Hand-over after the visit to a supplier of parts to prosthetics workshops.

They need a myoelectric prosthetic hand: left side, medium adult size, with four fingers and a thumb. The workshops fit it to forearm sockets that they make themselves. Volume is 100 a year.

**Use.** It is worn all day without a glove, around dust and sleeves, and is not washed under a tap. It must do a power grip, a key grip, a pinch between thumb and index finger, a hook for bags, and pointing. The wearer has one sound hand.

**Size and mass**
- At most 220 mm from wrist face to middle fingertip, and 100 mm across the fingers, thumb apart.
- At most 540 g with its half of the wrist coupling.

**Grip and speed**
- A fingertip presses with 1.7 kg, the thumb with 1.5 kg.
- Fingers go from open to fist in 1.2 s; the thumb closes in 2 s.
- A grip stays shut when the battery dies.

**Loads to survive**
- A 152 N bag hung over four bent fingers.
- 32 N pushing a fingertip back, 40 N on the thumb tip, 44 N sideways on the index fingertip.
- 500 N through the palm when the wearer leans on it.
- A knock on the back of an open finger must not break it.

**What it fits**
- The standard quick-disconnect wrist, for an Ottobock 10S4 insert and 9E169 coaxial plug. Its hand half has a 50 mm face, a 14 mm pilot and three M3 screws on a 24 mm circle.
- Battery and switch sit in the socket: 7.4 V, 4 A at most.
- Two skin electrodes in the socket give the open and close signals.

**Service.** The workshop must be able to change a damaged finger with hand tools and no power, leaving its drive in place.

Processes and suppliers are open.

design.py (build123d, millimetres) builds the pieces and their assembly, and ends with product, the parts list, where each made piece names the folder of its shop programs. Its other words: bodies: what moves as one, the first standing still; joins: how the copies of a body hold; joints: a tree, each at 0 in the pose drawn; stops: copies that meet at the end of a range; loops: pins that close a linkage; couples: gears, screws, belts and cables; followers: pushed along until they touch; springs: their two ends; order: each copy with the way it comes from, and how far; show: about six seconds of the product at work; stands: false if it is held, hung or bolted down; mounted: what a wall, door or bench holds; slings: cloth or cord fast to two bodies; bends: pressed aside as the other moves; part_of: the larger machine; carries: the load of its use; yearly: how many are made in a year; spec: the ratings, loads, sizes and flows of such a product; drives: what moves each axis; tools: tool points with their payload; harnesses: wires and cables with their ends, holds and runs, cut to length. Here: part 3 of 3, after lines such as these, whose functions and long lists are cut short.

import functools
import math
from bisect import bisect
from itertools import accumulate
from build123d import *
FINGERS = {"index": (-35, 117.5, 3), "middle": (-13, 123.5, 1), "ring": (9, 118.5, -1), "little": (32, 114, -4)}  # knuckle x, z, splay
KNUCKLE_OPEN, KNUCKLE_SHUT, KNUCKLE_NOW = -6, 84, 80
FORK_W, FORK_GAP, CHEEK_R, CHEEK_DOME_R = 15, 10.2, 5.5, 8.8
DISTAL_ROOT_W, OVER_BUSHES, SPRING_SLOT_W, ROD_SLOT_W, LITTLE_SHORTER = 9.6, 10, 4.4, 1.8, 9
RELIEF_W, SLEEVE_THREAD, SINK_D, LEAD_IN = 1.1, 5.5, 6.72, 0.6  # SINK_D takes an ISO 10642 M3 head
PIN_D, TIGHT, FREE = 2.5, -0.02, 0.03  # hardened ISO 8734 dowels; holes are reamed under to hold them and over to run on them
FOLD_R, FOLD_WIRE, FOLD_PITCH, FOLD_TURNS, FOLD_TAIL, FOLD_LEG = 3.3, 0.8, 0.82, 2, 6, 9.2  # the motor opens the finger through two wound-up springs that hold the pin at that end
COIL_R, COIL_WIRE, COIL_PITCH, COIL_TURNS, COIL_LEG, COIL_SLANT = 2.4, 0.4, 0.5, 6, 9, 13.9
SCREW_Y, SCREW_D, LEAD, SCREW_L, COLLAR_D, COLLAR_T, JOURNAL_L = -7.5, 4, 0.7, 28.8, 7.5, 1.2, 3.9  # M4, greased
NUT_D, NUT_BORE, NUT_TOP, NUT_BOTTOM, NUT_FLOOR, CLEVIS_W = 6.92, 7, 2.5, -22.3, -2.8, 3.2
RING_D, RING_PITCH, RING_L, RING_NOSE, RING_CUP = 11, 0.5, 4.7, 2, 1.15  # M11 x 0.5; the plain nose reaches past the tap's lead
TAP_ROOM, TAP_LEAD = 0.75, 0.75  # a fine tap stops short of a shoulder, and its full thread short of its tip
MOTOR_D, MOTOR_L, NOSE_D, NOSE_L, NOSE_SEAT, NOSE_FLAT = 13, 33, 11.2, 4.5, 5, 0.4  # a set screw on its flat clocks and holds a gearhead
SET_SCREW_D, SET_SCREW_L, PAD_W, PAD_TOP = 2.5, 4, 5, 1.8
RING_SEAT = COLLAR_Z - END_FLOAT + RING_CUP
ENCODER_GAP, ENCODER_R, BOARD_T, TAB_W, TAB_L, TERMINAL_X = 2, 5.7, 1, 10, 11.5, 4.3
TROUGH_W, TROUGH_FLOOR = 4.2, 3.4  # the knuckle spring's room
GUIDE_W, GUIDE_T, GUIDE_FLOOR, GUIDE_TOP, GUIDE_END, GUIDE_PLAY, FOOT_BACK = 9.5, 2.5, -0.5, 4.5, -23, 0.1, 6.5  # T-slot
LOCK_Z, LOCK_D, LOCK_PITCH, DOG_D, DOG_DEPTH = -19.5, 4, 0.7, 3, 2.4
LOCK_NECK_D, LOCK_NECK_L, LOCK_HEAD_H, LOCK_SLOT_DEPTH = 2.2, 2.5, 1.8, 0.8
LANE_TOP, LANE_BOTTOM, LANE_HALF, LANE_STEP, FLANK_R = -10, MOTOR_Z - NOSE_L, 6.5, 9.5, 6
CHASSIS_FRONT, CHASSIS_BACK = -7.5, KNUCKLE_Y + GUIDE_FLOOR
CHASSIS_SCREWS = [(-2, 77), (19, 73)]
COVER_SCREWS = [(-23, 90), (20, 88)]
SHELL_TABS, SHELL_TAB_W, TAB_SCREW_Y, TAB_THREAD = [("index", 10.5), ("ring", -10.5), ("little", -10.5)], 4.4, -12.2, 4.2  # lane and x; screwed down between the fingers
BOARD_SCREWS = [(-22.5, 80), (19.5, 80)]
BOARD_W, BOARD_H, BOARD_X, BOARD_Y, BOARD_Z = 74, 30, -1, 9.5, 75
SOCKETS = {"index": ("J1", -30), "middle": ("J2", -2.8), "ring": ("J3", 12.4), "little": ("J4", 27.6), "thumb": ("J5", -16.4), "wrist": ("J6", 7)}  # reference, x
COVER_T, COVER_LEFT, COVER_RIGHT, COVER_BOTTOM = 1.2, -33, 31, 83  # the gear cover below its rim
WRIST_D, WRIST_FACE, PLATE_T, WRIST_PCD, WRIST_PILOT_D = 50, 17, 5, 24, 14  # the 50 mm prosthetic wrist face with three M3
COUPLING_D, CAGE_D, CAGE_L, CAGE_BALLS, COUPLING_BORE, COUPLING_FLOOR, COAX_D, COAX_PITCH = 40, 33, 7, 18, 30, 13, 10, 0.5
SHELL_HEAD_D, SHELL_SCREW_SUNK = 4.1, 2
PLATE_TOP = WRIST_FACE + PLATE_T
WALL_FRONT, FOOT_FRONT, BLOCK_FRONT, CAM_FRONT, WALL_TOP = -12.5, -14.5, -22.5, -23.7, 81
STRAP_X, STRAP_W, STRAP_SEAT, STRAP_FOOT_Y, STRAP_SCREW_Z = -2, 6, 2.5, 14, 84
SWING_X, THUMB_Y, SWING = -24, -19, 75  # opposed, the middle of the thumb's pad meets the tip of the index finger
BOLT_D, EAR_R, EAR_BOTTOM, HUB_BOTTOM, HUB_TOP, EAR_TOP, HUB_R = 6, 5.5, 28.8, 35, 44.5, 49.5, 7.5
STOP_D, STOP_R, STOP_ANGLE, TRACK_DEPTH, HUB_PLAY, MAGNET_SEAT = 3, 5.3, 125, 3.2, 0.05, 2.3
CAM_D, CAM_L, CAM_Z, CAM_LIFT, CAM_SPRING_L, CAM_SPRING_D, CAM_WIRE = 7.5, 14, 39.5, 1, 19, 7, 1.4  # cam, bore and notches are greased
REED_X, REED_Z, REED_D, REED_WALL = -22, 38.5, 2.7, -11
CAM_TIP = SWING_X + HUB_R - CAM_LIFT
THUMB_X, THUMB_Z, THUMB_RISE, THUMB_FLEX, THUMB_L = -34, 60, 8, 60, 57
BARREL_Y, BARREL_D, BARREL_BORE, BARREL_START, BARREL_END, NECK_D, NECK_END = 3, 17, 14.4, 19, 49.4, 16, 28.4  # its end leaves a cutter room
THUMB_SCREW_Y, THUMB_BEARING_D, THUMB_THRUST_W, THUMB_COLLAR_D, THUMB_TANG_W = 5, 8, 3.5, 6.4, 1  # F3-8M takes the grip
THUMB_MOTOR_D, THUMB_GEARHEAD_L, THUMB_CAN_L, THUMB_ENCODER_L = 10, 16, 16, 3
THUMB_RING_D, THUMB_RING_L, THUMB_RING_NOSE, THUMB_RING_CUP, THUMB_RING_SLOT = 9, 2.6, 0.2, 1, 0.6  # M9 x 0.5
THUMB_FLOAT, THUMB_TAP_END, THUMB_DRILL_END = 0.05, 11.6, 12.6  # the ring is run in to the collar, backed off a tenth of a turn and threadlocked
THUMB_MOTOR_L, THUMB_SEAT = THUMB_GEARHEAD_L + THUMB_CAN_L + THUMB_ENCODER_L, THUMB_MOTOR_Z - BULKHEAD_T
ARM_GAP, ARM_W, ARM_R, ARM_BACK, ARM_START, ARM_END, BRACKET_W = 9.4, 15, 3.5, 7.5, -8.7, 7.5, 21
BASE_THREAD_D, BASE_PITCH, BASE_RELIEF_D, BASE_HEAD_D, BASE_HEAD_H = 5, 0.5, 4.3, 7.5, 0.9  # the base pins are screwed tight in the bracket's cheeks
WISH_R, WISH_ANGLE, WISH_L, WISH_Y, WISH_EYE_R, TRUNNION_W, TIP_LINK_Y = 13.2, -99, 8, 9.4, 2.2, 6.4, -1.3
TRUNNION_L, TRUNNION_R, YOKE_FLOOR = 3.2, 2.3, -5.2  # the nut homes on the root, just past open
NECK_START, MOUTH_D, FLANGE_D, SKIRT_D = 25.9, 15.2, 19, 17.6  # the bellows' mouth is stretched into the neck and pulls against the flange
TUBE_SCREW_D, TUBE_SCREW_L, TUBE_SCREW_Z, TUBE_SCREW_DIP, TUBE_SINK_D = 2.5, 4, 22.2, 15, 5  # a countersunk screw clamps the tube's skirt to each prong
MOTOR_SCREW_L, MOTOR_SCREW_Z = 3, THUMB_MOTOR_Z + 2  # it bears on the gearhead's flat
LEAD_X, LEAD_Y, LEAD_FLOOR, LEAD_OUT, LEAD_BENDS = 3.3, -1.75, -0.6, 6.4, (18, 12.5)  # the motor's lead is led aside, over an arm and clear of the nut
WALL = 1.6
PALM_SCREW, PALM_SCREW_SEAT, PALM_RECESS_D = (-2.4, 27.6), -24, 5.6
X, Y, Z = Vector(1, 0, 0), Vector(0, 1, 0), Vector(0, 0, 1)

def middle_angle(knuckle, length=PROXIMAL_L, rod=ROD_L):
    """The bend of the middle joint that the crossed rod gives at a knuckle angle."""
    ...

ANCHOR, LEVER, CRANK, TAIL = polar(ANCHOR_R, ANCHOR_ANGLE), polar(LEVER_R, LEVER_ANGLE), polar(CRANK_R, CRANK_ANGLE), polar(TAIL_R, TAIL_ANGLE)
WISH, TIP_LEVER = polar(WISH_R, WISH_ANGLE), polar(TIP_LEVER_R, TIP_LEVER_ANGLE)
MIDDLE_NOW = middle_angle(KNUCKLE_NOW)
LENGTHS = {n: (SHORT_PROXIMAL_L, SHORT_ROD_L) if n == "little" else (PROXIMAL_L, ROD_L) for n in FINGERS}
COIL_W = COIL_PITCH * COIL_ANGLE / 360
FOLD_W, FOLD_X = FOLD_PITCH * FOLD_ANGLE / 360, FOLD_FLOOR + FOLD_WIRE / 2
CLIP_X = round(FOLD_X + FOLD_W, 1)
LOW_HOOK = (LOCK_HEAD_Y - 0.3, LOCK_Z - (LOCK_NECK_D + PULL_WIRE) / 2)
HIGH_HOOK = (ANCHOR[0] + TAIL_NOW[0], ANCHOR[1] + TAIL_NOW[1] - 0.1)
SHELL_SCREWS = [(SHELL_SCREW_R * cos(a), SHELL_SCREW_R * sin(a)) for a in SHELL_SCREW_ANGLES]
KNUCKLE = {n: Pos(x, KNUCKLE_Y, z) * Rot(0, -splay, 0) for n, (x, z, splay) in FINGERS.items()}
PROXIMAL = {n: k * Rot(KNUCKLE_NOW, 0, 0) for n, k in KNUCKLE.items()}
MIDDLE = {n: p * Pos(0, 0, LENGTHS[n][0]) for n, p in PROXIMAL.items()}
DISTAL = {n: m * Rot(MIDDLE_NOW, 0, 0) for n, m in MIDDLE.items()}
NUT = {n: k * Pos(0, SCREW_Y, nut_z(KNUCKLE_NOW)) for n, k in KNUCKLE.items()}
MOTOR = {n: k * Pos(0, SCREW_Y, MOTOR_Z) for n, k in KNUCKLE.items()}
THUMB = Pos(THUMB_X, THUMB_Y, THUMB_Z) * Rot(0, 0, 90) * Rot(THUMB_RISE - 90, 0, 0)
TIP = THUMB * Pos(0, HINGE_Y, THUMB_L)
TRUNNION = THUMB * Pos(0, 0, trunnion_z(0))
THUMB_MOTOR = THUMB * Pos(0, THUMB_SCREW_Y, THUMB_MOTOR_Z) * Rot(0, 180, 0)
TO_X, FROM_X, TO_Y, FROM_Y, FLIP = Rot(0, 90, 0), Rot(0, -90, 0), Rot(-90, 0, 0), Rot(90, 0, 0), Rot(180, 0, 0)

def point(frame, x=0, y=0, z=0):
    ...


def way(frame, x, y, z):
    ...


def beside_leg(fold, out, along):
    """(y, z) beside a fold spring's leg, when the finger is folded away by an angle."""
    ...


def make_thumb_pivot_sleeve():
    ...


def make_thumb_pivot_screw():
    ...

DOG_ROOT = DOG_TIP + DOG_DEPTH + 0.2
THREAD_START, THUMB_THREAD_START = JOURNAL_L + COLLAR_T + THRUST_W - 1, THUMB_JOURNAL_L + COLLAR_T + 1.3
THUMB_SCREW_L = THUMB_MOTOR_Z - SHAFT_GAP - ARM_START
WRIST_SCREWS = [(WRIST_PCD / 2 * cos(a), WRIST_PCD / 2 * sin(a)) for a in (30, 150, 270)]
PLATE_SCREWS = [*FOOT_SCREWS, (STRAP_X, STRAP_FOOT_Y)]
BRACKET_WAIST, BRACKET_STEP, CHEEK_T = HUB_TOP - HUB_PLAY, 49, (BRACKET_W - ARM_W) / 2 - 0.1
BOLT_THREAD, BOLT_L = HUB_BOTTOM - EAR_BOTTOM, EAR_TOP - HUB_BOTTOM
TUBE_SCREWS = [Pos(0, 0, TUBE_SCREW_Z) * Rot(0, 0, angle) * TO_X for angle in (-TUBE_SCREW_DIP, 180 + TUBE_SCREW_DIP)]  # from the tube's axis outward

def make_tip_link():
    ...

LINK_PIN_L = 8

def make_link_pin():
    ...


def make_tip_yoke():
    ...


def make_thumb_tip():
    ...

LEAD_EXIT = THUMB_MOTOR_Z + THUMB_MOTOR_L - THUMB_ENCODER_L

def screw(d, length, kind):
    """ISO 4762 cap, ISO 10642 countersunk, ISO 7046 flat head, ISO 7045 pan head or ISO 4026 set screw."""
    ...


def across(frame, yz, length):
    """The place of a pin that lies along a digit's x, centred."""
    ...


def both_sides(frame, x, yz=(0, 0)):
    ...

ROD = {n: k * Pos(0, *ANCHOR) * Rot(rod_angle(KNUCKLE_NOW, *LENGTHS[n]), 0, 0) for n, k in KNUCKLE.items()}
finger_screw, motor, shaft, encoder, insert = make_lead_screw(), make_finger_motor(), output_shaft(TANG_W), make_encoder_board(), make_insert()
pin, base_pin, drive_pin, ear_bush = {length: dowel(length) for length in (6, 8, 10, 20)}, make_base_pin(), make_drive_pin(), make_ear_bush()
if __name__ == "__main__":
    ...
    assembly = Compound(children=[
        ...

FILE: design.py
        across(TRUNNION, (WISH_Y, 0), 10) * pin[10],  # Trunnion pin-1
        TRUNNION * Pos(0, TIP_LINK_Y, 0) * make_tip_link(),  # Tip link-1
        TIP * make_tip_yoke(),  # Tip yoke-1
        TIP * make_thumb_tip(),  # Thumb tip-1
        TIP * Pos(FORK_W / 2, 0, 0) * TO_X * Rot(0, 0, 70) * make_thumb_pivot_sleeve(),  # Thumb pivot sleeve-1
        TIP * Pos(-FORK_W / 2, 0, 0) * FROM_X * Rot(0, 0, 78) * make_thumb_pivot_screw(),  # Thumb pivot screw-1
        across(TIP, TIP_LEVER, LINK_PIN_L) * make_link_pin(),  # Link pin-1
        *[p * screw(2, 3, "pan") for p in both_sides(TIP, LINK_PIN_L / 2, TIP_LEVER)],  # Link screw
        *[Pos(x, WALL_FRONT, z) * FROM_Y * screw(3, 12, "countersunk") for x, z in CHASSIS_SCREWS],  # Chassis screw
        Pos(STRAP_X, STRAP_SEAT + STRAP_W, STRAP_SCREW_Z) * TO_Y * screw(3, 12, "countersunk"),  # Chassis screw-3
        *[Pos(x, y, WRIST_FACE) * FLIP * screw(3, 10, "countersunk") for x, y in PLATE_SCREWS],  # Plate screw
        *[Pos(x, y, COUPLING_FLOOR) * FLIP * screw(3, 8, "cap") for x, y in WRIST_SCREWS],  # Wrist screw
        *[Pos(x, BOARD_Y + BOARD_T, z) * TO_Y * screw(2, 5, "pan") for x, z in BOARD_SCREWS],  # Pan screw
        *[Pos(x, CHASSIS_FRONT - COVER_T, z) * FROM_Y * screw(2, 5, "pan") for x, z in COVER_SCREWS],  # Pan screw
        *[KNUCKLE[n] * Pos(x, TAB_SCREW_Y, LANE_TOP + WALL) * screw(2, 5, "pan") for n, x in SHELL_TABS],  # Pan screw
        *[Pos(x, y, WRIST_FACE + SHELL_SCREW_SUNK) * FLIP * screw(2, 8, "cap") for x, y in SHELL_SCREWS],  # Shell screw
        *[Pos(x, y, PLATE_TOP) * FLIP * insert for x, y in SHELL_SCREWS],  # Insert
        Pos(PALM_SCREW[0], PALM_SCREW_SEAT, PALM_SCREW[1]) * FROM_Y * screw(2.5, 8, "pan"),  # Palm screw-1
    ])

# ================================================================ product
CARBON, BLACK, BRIGHT = "#24272a paint", "#16171a anodised aluminium", "aluminium"
AL7075, AL6061, STAINLESS, BRASS = "aluminium 7075-T6", "aluminium 6061-T6", "stainless steel 303", "brass C360"
BRONZE, SPRING_WIRE = ("phosphor bronze", "bronze"), ("stainless spring steel 301", "stainless steel")
TEMPERED = "stainless steel 420"  # bar sold quenched and tempered, yield 600 MPa
HARDENED = "stainless steel 420"  # hardened to about 50 HRC after turning, yield above 1200 MPa
MADE = {
    "Palm shell": ("PA12", CARBON), "Back shell": ("PA12", CARBON), "Distal": ("PA12", CARBON), "Short distal": ("PA12", CARBON), "Thumb tip": ("PA12", CARBON),
    "Gear cover": ("PA12", "black plastic"), "Bellows": ("silicone", "#384044 rubber"),
    "Front chassis": (AL7075, BLACK), "Rear chassis": (AL7075, BRIGHT), "Chassis link": (AL7075, BRIGHT), "Wrist plate": (AL6061, BRIGHT),
    "Knuckle block": (AL7075, BRIGHT), "Proximal": (AL7075, BLACK), "Coupling rod": ("stainless steel 304", "stainless steel"), "Drive link": ("brass C260", "brass"),
    "Short proximal": (AL7075, BLACK), "Short rod": ("stainless steel 304", "stainless steel"),
    "Return spring": SPRING_WIRE, "Knuckle spring": SPRING_WIRE, "Pivot sleeve": (TEMPERED, "stainless steel"), "Pivot screw": (STAINLESS, "stainless steel"),
    "Bush": BRONZE, "Rod bush": BRONZE, "Ear bush": BRONZE, "Thrust ring": BRONZE, "Thumb thrust ring": BRONZE,
    "Lead nut": BRONZE, "Lead screw": (TEMPERED, "stainless steel"), "Lock screw": (TEMPERED, "stainless steel"),
    "Thumb bracket": (AL7075, BRIGHT), "Thumb bolt": (STAINLESS, "stainless steel"), "Detent cam": (TEMPERED, "stainless steel"), "Cam spring": ("spring steel", "steel"),
    "Thumb root": (AL7075, BLACK), "Thumb tube": (AL7075, BLACK), "Thumb screw": (TEMPERED, "stainless steel"),
    "Trunnion nut": BRONZE, "Wishbone": (BRASS, "brass"), "Tip link": ("brass C260", "brass"), "Tip yoke": (AL7075, BLACK),
    "Link pin": (STAINLESS, "stainless steel"), "Thumb pivot sleeve": (BRASS, "brass"), "Thumb pivot screw": (BRASS, "brass"),
    "Main board": ("FR4", "green plastic"), "Encoder board": ("FR4", "green plastic"),
    "Right fold spring": SPRING_WIRE, "Left fold spring": SPRING_WIRE, "Drive pin": (HARDENED, "stainless steel"), "Base pin": (TEMPERED, "stainless steel")}
FINGER_MOTOR = "coreless DC gear motor 13 mm, 7.4 V 5.7 W, 2.4 ohm, 31000 rpm unloaded, 25:1"  # its end cap covers a magnet on the rotor
THUMB_GEARMOTOR = f"coreless DC gear motor 10 mm, 7.4 V 2.7 W, 5 ohm, 38000 rpm unloaded, 64:1, with encoder and leads, {THUMB_MOTOR_L} long"
DOWELS = {"Short pin": (PIN_D, 6), "Rod pin": (PIN_D, 8), "Cam pin": (PIN_D, 10), "Trunnion pin": (PIN_D, 10), "Wishbone pin": (PIN_D, 20), "Stop pin": (STOP_D, 8)}
STANDARD = {"Motor screw": f"ISO4026 M{SET_SCREW_D}x{MOTOR_SCREW_L}", "Set screw": f"ISO4026 M{SET_SCREW_D}x{SET_SCREW_L}", "Magnet": "MAGNET 3x2", "Link screw": "ISO7045 M2x3",
            "Chassis screw": "ISO10642 M3x12", "Plate screw": "ISO10642 M3x10", "Wrist screw": "ISO4762 M3x8", "Pan screw": "ISO7045 M2x5", "Shell screw": "ISO4762 M2x8",
            "Insert": "INSERT M2x4", "Palm screw": "ISO7045 M2.5x8"}


def thread(male, d, pitch, start, end):
    return {"male": male, "d": d, "pitch": pitch, "from": list(start), "to": list(end)}


def axial(male, d, pitch, z0, z1, y=0):
    return [thread(male, d, pitch, (0, y, z0), (0, y, z1))]


pieces = {name: {"folder": name.lower().replace(" ", "_"), "material": material, "finish": finish} for name, (material, finish) in MADE.items()}
pieces |= {name: {"bought": standard} for name, standard in STANDARD.items()}
pieces |= {name: {"bought": f"dowel pin ISO 8734, {d} x {length}, hardened stainless steel", "finish": "stainless steel", "grams": round(0.0061 * d**2 * length, 2)} for name, (d, length) in DOWELS.items()}
pieces |= {
    "Finger motor": {"bought": FINGER_MOTOR, "finish": "steel", "grams": 23},
    "Finger motor shaft": {"bought": FINGER_MOTOR, "finish": "steel", "grams": 0.4},
    "Thumb motor": {"bought": THUMB_GEARMOTOR, "finish": "steel", "grams": 16},
    "Thumb motor shaft": {"bought": THUMB_GEARMOTOR, "finish": "steel", "grams": 0.4},
    **{f"Thrust {w} washer": {"bought": "thrust ball bearing F4-9M, 4 x 9 x 4", "finish": "steel", "grams": g} for w, g in (("shaft", 0.8), ("housing", 0.4))},
    **{f"Thumb thrust {w} washer": {"bought": "thrust ball bearing F3-8M, 3 x 8 x 3.5", "finish": "steel", "grams": g} for w, g in (("shaft", 0.6), ("housing", 0.3))},
    "Tube screw": {"bought": f"countersunk screw ISO 7046, M{TUBE_SCREW_D} x {TUBE_SCREW_L}, A2-70", "finish": "stainless steel", "grams": 0.2, "threads": axial(True, TUBE_SCREW_D, 0.45, -TUBE_SCREW_D / 2, -TUBE_SCREW_L)},
    "Reed switch": {"bought": "reed sensor 2.7 x 10, 30 V 0.25 A, with leads", "finish": "black plastic", "grams": 0.3},
    "Wrist coupling": {"bought": "prosthetic quick-disconnect wrist, hand side, with steel ball cage and ratchet, for Ottobock 10S4", "finish": "stainless steel", "grams": 55,
                       "threads": axial(False, COAX_D, COAX_PITCH, COUPLING_FLOOR, WRIST_FACE + 2)},
    "Wrist socket": {"bought": "four-pole coaxial wrist socket for Ottobock 9E169, 12 V 5 A, with leads", "finish": "black plastic", "grams": 4, "threads": axial(True, COAX_D, COAX_PITCH, 0, 6)}}
pieces["Bellows"]["flexible"] = pieces["Knuckle spring"]["flexible"] = True
for name in ("Link screw", "Palm screw", "Pan screw"):
    pieces[name]["finish"] = "blackened steel"

for name, threads in {
        "Lead screw": axial(True, SCREW_D, LEAD, SCREW_L, THREAD_START), "Lead nut": axial(False, SCREW_D, LEAD, NUT_BOTTOM, NUT_FLOOR),
        "Thumb screw": axial(True, SCREW_D, LEAD, THUMB_SCREW_L, THUMB_THREAD_START), "Trunnion nut": axial(False, SCREW_D, LEAD, TRUNNION_R, -TRUNNION_L, THUMB_SCREW_Y),
        **{s: axial(False, 2, 0.4, -FORK_W, SLEEVE_THREAD - FORK_W) for s in ("Pivot sleeve", "Thumb pivot sleeve")}, **{s: axial(True, 2, 0.4, 0, -4.5) for s in ("Pivot screw", "Thumb pivot screw")},
        "Thumb bolt": axial(True, 5, 0.5, 0, -BOLT_THREAD), "Base pin": axial(True, BASE_THREAD_D, BASE_PITCH, 0, -CHEEK_T),
        "Thumb bracket": [thread(False, BASE_THREAD_D, BASE_PITCH, *[(THUMB_X - SWING_X, side * y, THUMB_Z) for y in (BRACKET_W / 2, BRACKET_W / 2 - CHEEK_T)]) for side in (1, -1)],
        "Rear chassis": [thread(False, 5, 0.5, (SWING_X, THUMB_Y, HUB_BOTTOM), (SWING_X, THUMB_Y, EAR_BOTTOM))],
        "Thrust ring": axial(True, RING_D, RING_PITCH, RING_NOSE, RING_L), "Thumb thrust ring": axial(True, THUMB_RING_D, RING_PITCH, THUMB_RING_NOSE, THUMB_RING_L),
        "Front chassis": [thread(False, RING_D, RING_PITCH, *[point(k, 0, SCREW_Y, z) for z in (LANE_BOTTOM + NOSE_SEAT, RING_SEAT - TAP_ROOM - TAP_LEAD)]) for k in KNUCKLE.values()],
        "Lock screw": axial(True, LOCK_D, LOCK_PITCH, DOG_ROOT, -LOCK_NECK_L),
        "Knuckle block": [thread(False, LOCK_D, LOCK_PITCH, *[(0, y, LOCK_Z) for y in (TROUGH_FLOOR, GUIDE_FLOOR + GUIDE_PLAY)])],
        "Thumb root": [thread(False, SET_SCREW_D, 0.45, *[(-d / 2, THUMB_SCREW_Y, MOTOR_SCREW_Z) for d in (ARM_W, THUMB_MOTOR_D)]),
                       *[thread(False, TUBE_SCREW_D, 0.45, *[point(Pos(0, BARREL_Y, 0) * p, z=r) for r in (BARREL_BORE / 2, SKIRT_D / 2 - TUBE_SCREW_L - 0.5)]) for p in TUBE_SCREWS],
                       *axial(False, THUMB_RING_D, RING_PITCH, ARM_END, THUMB_TAP_END - TAP_LEAD, THUMB_SCREW_Y)]}.items():
    pieces[name]["threads"] = threads

# All screws, the thrust rings, the base pins, the thumb bolt and the wrist socket get a medium threadlocker; all pins and bushes are greased
bodies, joints, loops, couples, joins, springs, drives, tools = {"palm": ["Front chassis-1"]}, [], [], [], [], [], [], []
drive_steps, finger_steps = [], {}


def put(copies, frame=None, toward=None, travel=20):
    step = {"put": [copies] if isinstance(copies, str) else copies}
    return step | ({"from": way(frame, *toward), "travel": travel} if frame else {})


def hinge(name, on, moves, frame, yz=(0, 0), **more):
    return {"name": name, "type": "hinge", "on": on, "moves": moves, "at": point(frame, 0, *yz), "axis": way(frame, 1, 0, 0), **more}


def loop(a, b, frame, yz):
    return {"between": [a, b], "at": point(frame, 0, *yz), "axis": way(frame, 1, 0, 0)}


HAND = Pos()
for i, n in enumerate(FINGERS, 1):
    k, p, d, m = KNUCKLE[n], PROXIMAL[n], DISTAL[n], MOTOR[n]
    tube, tip, tie = ("Short proximal-1", "Short distal-1", "Short rod-1") if n == "little" else (f"Proximal-{i}", f"Distal-{i}", f"Coupling rod-{i}")
    bushes = [f"Bush-{4 * i - 3 + j}" for j in range(4)]
    rod_bushes, thrust = [f"Rod bush-{2 * i - 1}", f"Rod bush-{2 * i}"], [f"Thrust shaft washer-{i}", f"Thrust housing washer-{i}"]
    ear_bushes, folds = [f"Ear bush-{2 * i - 1}", f"Ear bush-{2 * i}"], {1: f"Left fold spring-{i}", -1: f"Right fold spring-{i}"}
    bodies |= {
        f"{n} proximal": [tube, f"Pivot sleeve-{i}", f"Pivot screw-{i}", f"Pivot sleeve-{i + 4}", f"Pivot screw-{i + 4}", f"Return spring-{i}", *folds.values(), f"Drive pin-{i}"],
        f"{n} distal": [tip, *bushes[2:], *rod_bushes], f"{n} rod": [tie, f"Rod pin-{i}", f"Short pin-{i}"], f"{n} link": [f"Drive link-{i}"],
        f"{n} nut": [f"Lead nut-{i}", f"Short pin-{i + 4}"], f"{n} screw": [f"Lead screw-{i}", f"Finger motor shaft-{i}", thrust[0]]}
    joints += [
        hinge(f"{n} knuckle", "palm", f"{n} proximal", k, range=[KNUCKLE_OPEN - KNUCKLE_NOW, KNUCKLE_SHUT - KNUCKLE_NOW]),
        hinge(f"{n} middle joint", f"{n} proximal", f"{n} distal", d, range=[middle_angle(a, *LENGTHS[n]) - MIDDLE_NOW for a in (KNUCKLE_OPEN, KNUCKLE_SHUT)]),
        hinge(f"{n} rod", "palm", f"{n} rod", k, ANCHOR),
        {"name": f"{n} nut", "type": "slide", "on": "palm", "moves": f"{n} nut", "at": point(NUT[n]), "axis": way(k, *Z)},
        hinge(f"{n} link", f"{n} nut", f"{n} link", NUT[n]),
        {"name": f"{n} screw", "type": "hinge", "on": "palm", "moves": f"{n} screw", "at": point(m), "axis": way(k, *Z)}]
    loops += [loop(f"{n} rod", f"{n} distal", d, LEVER), loop(f"{n} link", f"{n} proximal", p, CRANK)]  # the fold springs hold the drive pin at the slot's end
    couples += [{"follows": f"{n} screw", "drive": f"{n} nut", "ratio": -360 / LEAD, "between": [f"Lead screw-{i}", f"Lead nut-{i}"]}]
    joins += [[a, b, "press"] for a, b in (
        *((b, f"Knuckle block-{i}") for b in bushes[:2] + ear_bushes), (f"Rod pin-{i}", tie), (f"Short pin-{i}", tie), (f"Short pin-{i + 4}", f"Lead nut-{i}"))]
    joins += [[spring, f"Drive pin-{i}", "snap"] for spring in folds.values()]
    joins += [[b, tip, "press"] for b in bushes[2:] + rod_bushes]  # pressed in with epoxy, as nylon creeps
    joins += [[f"Encoder board-{i}", f"Finger motor-{i}", "solder"]]
    springs += [{"copy": f"Return spring-{i}", "from": [f"{n} proximal", point(MIDDLE[n] * Rot(COIL_SLANT, 0, 0), -COIL_W / 2, COIL_R, -COIL_LEG)],
                 "to": [f"{n} distal", point(d, COIL_W / 2, COIL_R, COIL_LEG)]},
                {"copy": f"Knuckle spring-{i}", "from": ["palm", point(k, 0, *LOW_HOOK)], "to": [f"{n} rod", point(k, 0, *HIGH_HOOK)]}]
    springs += [{"copy": spring, "from": [f"{n} proximal", point(p, side * FOLD_X, FOLD_R, FOLD_TAIL)], "to": [f"{n} proximal", point(p, side * CLIP_X, *beside_leg(0, 0, FOLD_LEG))]}
                for side, spring in folds.items()]
    drives += [{"joint": f"{n} knuckle", "by": [f"Finger motor-{i}", f"Finger motor shaft-{i}"], "rated": 0.5, "peak": 2.9, "speed": 96, "brake": False}]
    tools += [{"on": tip, "at": point(d, 0, -9, 42 - LITTLE_SHORTER * (n == "little")), "payload_kg": 1.7}]  # a finger's share of the grip
    drive_steps += [
        {"group": f"{n} spindle", "steps": [put(f"Lead screw-{i}"), put(thrust, m, Z, 26), put(f"Lead nut-{i}", m, Z, 22), put(f"Drive link-{i}", m, Z, 10), put(f"Short pin-{i + 4}", m, X, 10)]},
        put(f"@{n} spindle", m, -Z, 55), put(f"Thrust ring-{i}", m, -Z), put([f"Finger motor-{i}", f"Finger motor shaft-{i}"], m, -Z), put(f"Set screw-{i}", m, Y, 8), put(f"Encoder board-{i}", m, -Z)]
    finger_steps[n] = [
        {"group": f"{n} tip", "steps": [put(tip), put([bushes[2], rod_bushes[0]], d, X, 8), put([bushes[3], rod_bushes[1]], d, -X, 8), put(f"Return spring-{i}", d, -Z, 18),
                                        put(tie, d, -Y, 12), put(f"Rod pin-{i}", d, X, 14)]},
        {"group": f"{n} base", "steps": [put(f"Knuckle block-{i}"), put([bushes[0], ear_bushes[0]], k, X, 8), put([bushes[1], ear_bushes[1]], k, -X, 8)]},
        {"group": f"{n} finger", "steps": [
            put(tube), {"put": [f"@{n} tip"], "path": [way(ROD[n], 0, y, z) for y, z in ((-1, 12), (0, 10), (4, 30))]}, put(f"Pivot sleeve-{i + 4}", k, X), put(f"Pivot screw-{i + 4}", k, -X, 8),
            put(f"@{n} base", k, -Z), *[put(spring, k, X * side, 8) for side, spring in folds.items()], put(f"Pivot sleeve-{i}", k, X), put(f"Pivot screw-{i}", k, -X, 8), put(f"Short pin-{i}", k, X, 14)]},
        put(f"@{n} finger", k, Z, 70), put(f"Lock screw-{i}", k, Y, 12),
        put(f"Drive pin-{i}", k, -X if n == "index" else X, 18),  # with the springs' legs lifted it slides out by hand, and the finger comes off without its motor
        put(f"Knuckle spring-{i}", k, Y, 10)]

thrust = ["Thumb thrust shaft washer-1", "Thumb thrust housing washer-1"]
bodies |= {
    "thumb bracket": ["Thumb bracket-1", "Magnet-1", "Base pin-1", "Base pin-2", "Wishbone pin-1"], "cam": ["Detent cam-1"],
    "thumb": ["Thumb root-1", "Thumb tube-1", "Tube screw-1", "Tube screw-2", "Thumb motor-1", "Motor screw-1", "Thumb thrust ring-1", thrust[1], "Bush-17", "Bush-18", "Thumb pivot sleeve-1", "Thumb pivot screw-1"],
    "thumb screw": ["Thumb screw-1", "Thumb motor shaft-1", thrust[0]], "thumb nut": ["Trunnion nut-1"], "wishbone": ["Wishbone-1", "Trunnion pin-1"],
    "tip link": ["Tip link-1", "Short pin-9"], "thumb tip": ["Tip yoke-1", "Thumb tip-1", "Bush-19", "Bush-20", "Link pin-1", "Link screw-1", "Link screw-2"]}
joints += [
    {"name": "thumb swing", "type": "hinge", "on": "palm", "moves": "thumb bracket", "at": [SWING_X, THUMB_Y, REED_Z], "axis": [0, 0, 1], "range": [0, SWING], "holds_by": ["Detent cam-1", "Thumb bracket-1"]},
    {"name": "cam", "type": "slide", "on": "palm", "moves": "cam", "at": [CAM_TIP + CAM_L / 2, THUMB_Y, CAM_Z], "axis": [1, 0, 0], "range": [0, CAM_LIFT + 0.3]},
    hinge("thumb base", "thumb bracket", "thumb", THUMB, range=[0, THUMB_FLEX]),
    {"name": "thumb nut", "type": "slide", "on": "thumb", "moves": "thumb nut", "at": point(TRUNNION, 0, THUMB_SCREW_Y), "axis": way(THUMB, *Z)},
    {"name": "thumb screw", "type": "hinge", "on": "thumb", "moves": "thumb screw", "at": point(THUMB_MOTOR), "axis": way(THUMB, *Z)},
    hinge("wishbone", "thumb bracket", "wishbone", THUMB, WISH), hinge("tip link", "thumb nut", "tip link", TRUNNION, (TIP_LINK_Y, 0)), hinge("thumb tip", "thumb", "thumb tip", TIP)]
loops += [loop("wishbone", "thumb nut", TRUNNION, (WISH_Y, 0)), loop("tip link", "thumb tip", TIP, TIP_LEVER)]
couples += [{"follows": "thumb screw", "drive": "thumb nut", "ratio": -360 / LEAD, "between": ["Thumb screw-1", "Trunnion nut-1"]}]
joins += [[a, b, "press"] for a, b in (
    ("Bush-17", "Thumb root-1"), ("Bush-18", "Thumb root-1"), ("Bush-19", "Tip yoke-1"), ("Bush-20", "Tip yoke-1"), ("Cam pin-1", "Rear chassis-1"), ("Stop pin-1", "Rear chassis-1"),
    ("Wishbone pin-1", "Thumb bracket-1"), ("Trunnion pin-1", "Wishbone-1"), ("Short pin-9", "Tip link-1"))]
joins += [[f"Insert-{i}", "Back shell-1", "press"] for i in (1, 2)]  # knurled, and set with heat
joins += [["Magnet-1", "Thumb bracket-1", "glue"], ["Reed switch-1", "Rear chassis-1", "glue"], ["Thumb tip-1", "Tip yoke-1", "glue"], ["Palm shell-1", "Rear chassis-1", "snap"]]
springs += [{"copy": "Cam spring-1", "from": ["cam", [CAM_TIP + CAM_L, THUMB_Y, CAM_Z]], "to": ["palm", [CAM_TIP + CAM_L + CAM_SPRING_L, THUMB_Y, CAM_Z]]}]
drives += [{"joint": "thumb base", "by": ["Thumb motor-1", "Thumb motor shaft-1"], "rated": 0.5, "peak": 2, "speed": 37, "brake": False}]
tools += [{"on": "Thumb tip-1", "at": point(TIP, 0, -9, 28), "payload_kg": 1.5}]

order = [
    put("Front chassis-1"), *drive_steps, put("Gear cover-1", HAND, -Y, 6), put(["Pan screw-3", "Pan screw-4"], HAND, -Y, 6),
    {"group": "thumb linkage", "steps": [put("Trunnion nut-1"), put("Wishbone-1", THUMB, Y, 10), put("Trunnion pin-1", THUMB, X, 12)]},
    {"group": "thumb drive", "steps": [put("Thumb root-1"), put("Bush-17", THUMB, X, 8), put("Bush-18", THUMB, -X, 8), put(thrust, THUMB, -Z, 26), put("Thumb screw-1", THUMB, -Z, 26),
                                       put("Thumb thrust ring-1", THUMB, -Z), put("@thumb linkage", THUMB, -Z),  # a driver in the screw's slot draws the nut in
                                       put(["Thumb motor-1", "Thumb motor shaft-1"], THUMB, Z, 30), put("Motor screw-1", THUMB, -X, 10), put("Thumb tube-1", THUMB, Z, 35),
                                       *[put(f"Tube screw-{k}", THUMB * p, Z, 10) for k, p in enumerate(TUBE_SCREWS, 1)],
                                       {"put": ["Tip link-1"], "path": [way(THUMB, 0, -0.8, 0), way(THUMB, 0, 0, 65)]}, put("Short pin-9", THUMB, -X, 14)]},
    {"group": "bracket", "steps": [put("Thumb bracket-1"), put("Magnet-1", HAND, Y, 8)]},
    {"group": "rear half", "steps": [put("Rear chassis-1"), put("Reed switch-1", HAND, Y, 8), put("Cam spring-1", HAND, -X, 48), put("Detent cam-1", HAND, -X, 30), put("Cam pin-1", HAND, -Y, 12),
                                     put("@bracket", HAND, -X), put("Stop pin-1", HAND, Z, 12), put("Thumb bolt-1", HAND, Z, 40),
                                     put("@thumb drive", HAND, -X, 25), put("Base pin-1", THUMB, X, 8), put("Base pin-2", THUMB, -X, 8), put("Wishbone pin-1", THUMB, -X, 24)]},
    put("@rear half", HAND, -Z, 25), put(["Chassis screw-1", "Chassis screw-2"], HAND, -Y, 13), put("Chassis link-1", HAND, Y), put("Chassis screw-3", HAND, Y),
    put("Wrist plate-1", HAND, -Z, 10), put(["Plate screw-1", "Plate screw-2", "Plate screw-3"], HAND, -Z, 12),
    {"group": "wrist", "steps": [put("Wrist coupling-1"), put("Wrist socket-1", HAND, -Z)]}, put("@wrist", HAND, -Z, 10), put(["Wrist screw-1", "Wrist screw-2", "Wrist screw-3"], HAND, -Z, 25),
    put("Main board-1", HAND, Y), put(["Pan screw-1", "Pan screw-2"], HAND, Y, 10),
    put("Bellows-1", THUMB, Z, 100),
    {"group": "thumb tip", "steps": [put("Tip yoke-1"), put("Bush-19", TIP, X, 8), put("Bush-20", TIP, -X, 8), put("Thumb tip-1", TIP, Z)]}, put("@thumb tip", TIP, Z),
    put("Thumb pivot sleeve-1", TIP, X), put("Thumb pivot screw-1", TIP, -X, 8), put("Link pin-1", TIP, X, 14), put("Link screw-1", TIP, X, 8), put("Link screw-2", TIP, -X, 8),
    put("Palm shell-1", HAND, -Y, 60), put("Palm screw-1", HAND, -Y, 14), *[step for n in ("middle", "ring", "index", "little") for step in finger_steps[n]],
    {"group": "back", "steps": [put("Back shell-1"), put(["Insert-1", "Insert-2"], HAND, -Z)]}, put("@back", HAND, Y, 40), put(["Shell screw-1", "Shell screw-2"], HAND, -Z, 30),
    *[put(f"Pan screw-{k}", KNUCKLE[n], Z, 30) for k, (n, _) in enumerate(SHELL_TABS, 5)]]


def grip(*knuckles):
    return {f"{n} knuckle": angle - KNUCKLE_NOW for n, angle in zip(FINGERS, knuckles)}


def lead_nets(digit):
    return [net if net in ("+3V3", "GND") else f"{digit.upper()}_{net}" for net in LEAD_WIRES]


def socket(digit):
    rating = {"thumb": {}, "wrist": {"amps": 4.5, "mm2": 0.5}}.get(digit, {"amps": 2})  # JST SH; Molex Pico-Lock 2.0 with AWG22; Pico-Lock 1.5 with AWG26
    return {"board": "Main board-1", "ref": SOCKETS[digit][0], "keyed": "each lead wears a sleeve with the number of its socket", **rating}


# Battery rail: 7.4 V from the pack and its switch in the arm's socket, through the wrist socket to J6 and the 4 A fuse F1; 2.8 A if all five motors stall.
# Logic rail: 3.3 V, 50 mA from U2, for the processor, the five encoders and the sounder.
# Motors: index, middle, ring, little and thumb on bridges U3 to U7 and sockets J1 to J5. Each bridge limits its current, to 0.6 A a finger and 0.3 A for the thumb.
# To tighten a grip the limit is raised to 2.6 A and 1 A for 0.1 s, one digit at a time; a resettable fuse in each motor's line opens if that current stays on.
# The finger leads and their sockets are entered at 2 A steady, and are to be checked at that burst.
# The reed switch on J5 tells where the thumb is swung; the two electrodes come in on J6. The screws lock themselves, so a grip is held without current or brake.
LEAD_WIRES = {"M1": ("red", 2), "+3V3": ("orange", 0.02), "A": ("yellow", 0.01), "B": ("green", 0.01), "GND": ("black", 0.02), "M2": ("blue", 2)}
WRIST_WIRES = {"BAT": ("AWG22 red", 2.8), "GND": ("AWG22 black", 2.8), "EMG_CLOSE": ("AWG26 grey", 0.01), "EMG_OPEN": ("AWG26 white", 0.01)}
harnesses = [{
    "name": f"{n} lead", "after": "Pan screw-1", "ends": {"encoder": {"board": f"Encoder board-{i}", "ref": "J1", "out": way(KNUCKLE[n], *Z)}, "main": socket(n)},
    "runs": [["encoder", length, "main"]],
    "wires": [[net if net == far else f"{net}>{far}", f"encoder.{k}", f"main.{k}", f"AWG{26 if amps > 1 else 28} {colour} PTFE", amps]
              for k, ((net, (colour, amps)), far) in enumerate(zip(LEAD_WIRES.items(), lead_nets(n)), 1)]} for i, (n, length) in enumerate(zip(FINGERS, (26, 22, 26, 29)), 1)]
harnesses += [{
    "name": "thumb lead", "after": "Pan screw-1",
    "ends": {"motor": {"on": "Thumb motor-1", "by": "lead", "at": point(THUMB, LEAD_X, LEAD_Y, LEAD_EXIT), "out": way(THUMB, *-Z), "pitch": 0},
             "reed": {"on": "Reed switch-1", "by": "lead", "at": [REED_X, REED_WALL + 10, REED_Z], "out": [0, 1, 0], "row": [1, 0, 0], "pitch": 1},
             "main": socket("thumb") | {"fitted_in_place": True}},  # the leads of motor and reed switch go into one housing once both are mounted
    "holds": {"root": {"tie": "Thumb root-1", "at": point(THUMB, LEAD_OUT, LEAD_Y - 0.3, LEAD_BENDS[1] - 1), "along": way(THUMB, *-Z)},
              "palm": {"tie": "Finger motor-1", "at": point(MOTOR["index"], 7.7, 1.2, -15.7), "along": way(MOTOR["index"], *-Z)}},
    "runs": [["motor", 36, point(THUMB, LEAD_X, LEAD_Y, BARREL_START), "root"], {"via": ["root", 52, [-35, -13, 66], [-25, -13, 66], [-21, -5, 64], "palm"], "cover": "sleeve"},
             ["palm", 28, [-21, 7, 47], "main"], ["reed", 31, [-21.5, 10, 43], "main"]],
    "wires": [[net, f"motor.{k}", f"main.{k}", f"AWG30 {colour} PTFE", amps / 2] for k, (net, (colour, amps)) in enumerate(zip(lead_nets("thumb"), LEAD_WIRES.values()), 1)]
    + [["REED", "reed.1", "main.7", "AWG30 white PTFE", 0.01], ["GND", "reed.2", "main.8", "AWG30 black PTFE", 0.01]]}, {
    "name": "wrist lead", "after": "Pan screw-1",
    "ends": {"plug": {"on": "Wrist socket-1", "by": "lead", "at": [0, 0, WRIST_FACE + 2], "out": [0, 0, 1], "row": [-1, 0, 0], "pitch": 1.5}, "main": socket("wrist")},
    "runs": [["plug", 100, [3, 7, 29], [6, 17, 42], [12, 18, 70], [14.5, 17.5, 93], [10.5, 16, 98], "main"]],
    "wires": [[net, f"plug.{k}", f"main.{k}", f"{wire} PTFE", amps] for k, (net, (wire, amps)) in enumerate(WRIST_WIRES.items(), 1)]}]
product = {
    "name": "Myoelectric prosthetic hand, left", "yearly": 100, "part_of": "forearm prosthesis", "stands": False, "mounted": ["Wrist coupling-1"],
    "pieces": pieces, "bodies": bodies, "joins": joins, "joints": joints, "loops": loops, "couples": couples, "springs": springs, "drives": drives, "tools": tools,
    "stops": [{"joint": "thumb swing", "at": angle, "between": ["Thumb bracket-1", "Stop pin-1"]} for angle in (0, SWING)],
    "followers": [{"joint": "cam", "between": ["Detent cam-1", "Thumb bracket-1"], "toward": -1}],
    "slings": [["Bellows-1", "palm", "thumb"]],  # the bellows is fast to both, and folds
    "bends": [["Bellows-1", copy] for copy in ("Thumb bracket-1", "Base pin-1", "Base pin-2", "Wishbone pin-1", "Wishbone-1", "Distal-1")],
    "harnesses": harnesses, "order": order,
    "show": [{"move": grip(*[KNUCKLE_OPEN] * 4), "seconds": 1},  # open
             {"move": {"thumb swing": SWING}, "seconds": 0.7},  # the other hand opposes the thumb
             {"move": grip(42, 30, 20, 10) | {"thumb base": 39}, "seconds": 1.2},  # pinch
             {"move": grip(*[10] * 4) | {"thumb base": 10}, "seconds": 0.9},
             {"move": grip(55, 58, 60, 62) | {"thumb base": 30}, "seconds": 0.8},  # power grip round a handle
             {"move": grip(*[KNUCKLE_OPEN] * 4) | {"thumb base": 0}, "seconds": 1.1},
             {"move": {"thumb swing": 0}, "seconds": 0.6},
             {"move": grip(50, 60, 70, KNUCKLE_NOW) | {"thumb base": 56}, "seconds": 1.6},  # key grip
             {"move": grip(KNUCKLE_OPEN, *[KNUCKLE_SHUT] * 3) | {"thumb base": 20}, "seconds": 1},  # point
             {"move": grip(*[KNUCKLE_NOW] * 4) | {"thumb base": 0}, "seconds": 1}],
    "carries": [{"on": ["Proximal-1", "Proximal-2", "Proximal-3", "Short proximal-1"], "newtons": 152, "way": [0, 0, 1]}],  # a bag in the hook grip
    "spec": {"grams": 540, "volts": 7.4,
             "loads": [{"on": "Distal-2", "newtons": 32, "way": way(DISTAL["middle"], *Y), "at": tools[1]["at"]},
                       {"on": "Distal-1", "newtons": 44, "way": [1, 0, 0], "at": point(DISTAL["index"], -6.7, -2, 34)},
                       {"on": "Front chassis-1", "newtons": 500, "way": [0, 0, -1]},
                       {"on": "Thumb tip-1", "newtons": 40, "way": way(TIP, *Y), "at": tools[4]["at"]}]}}
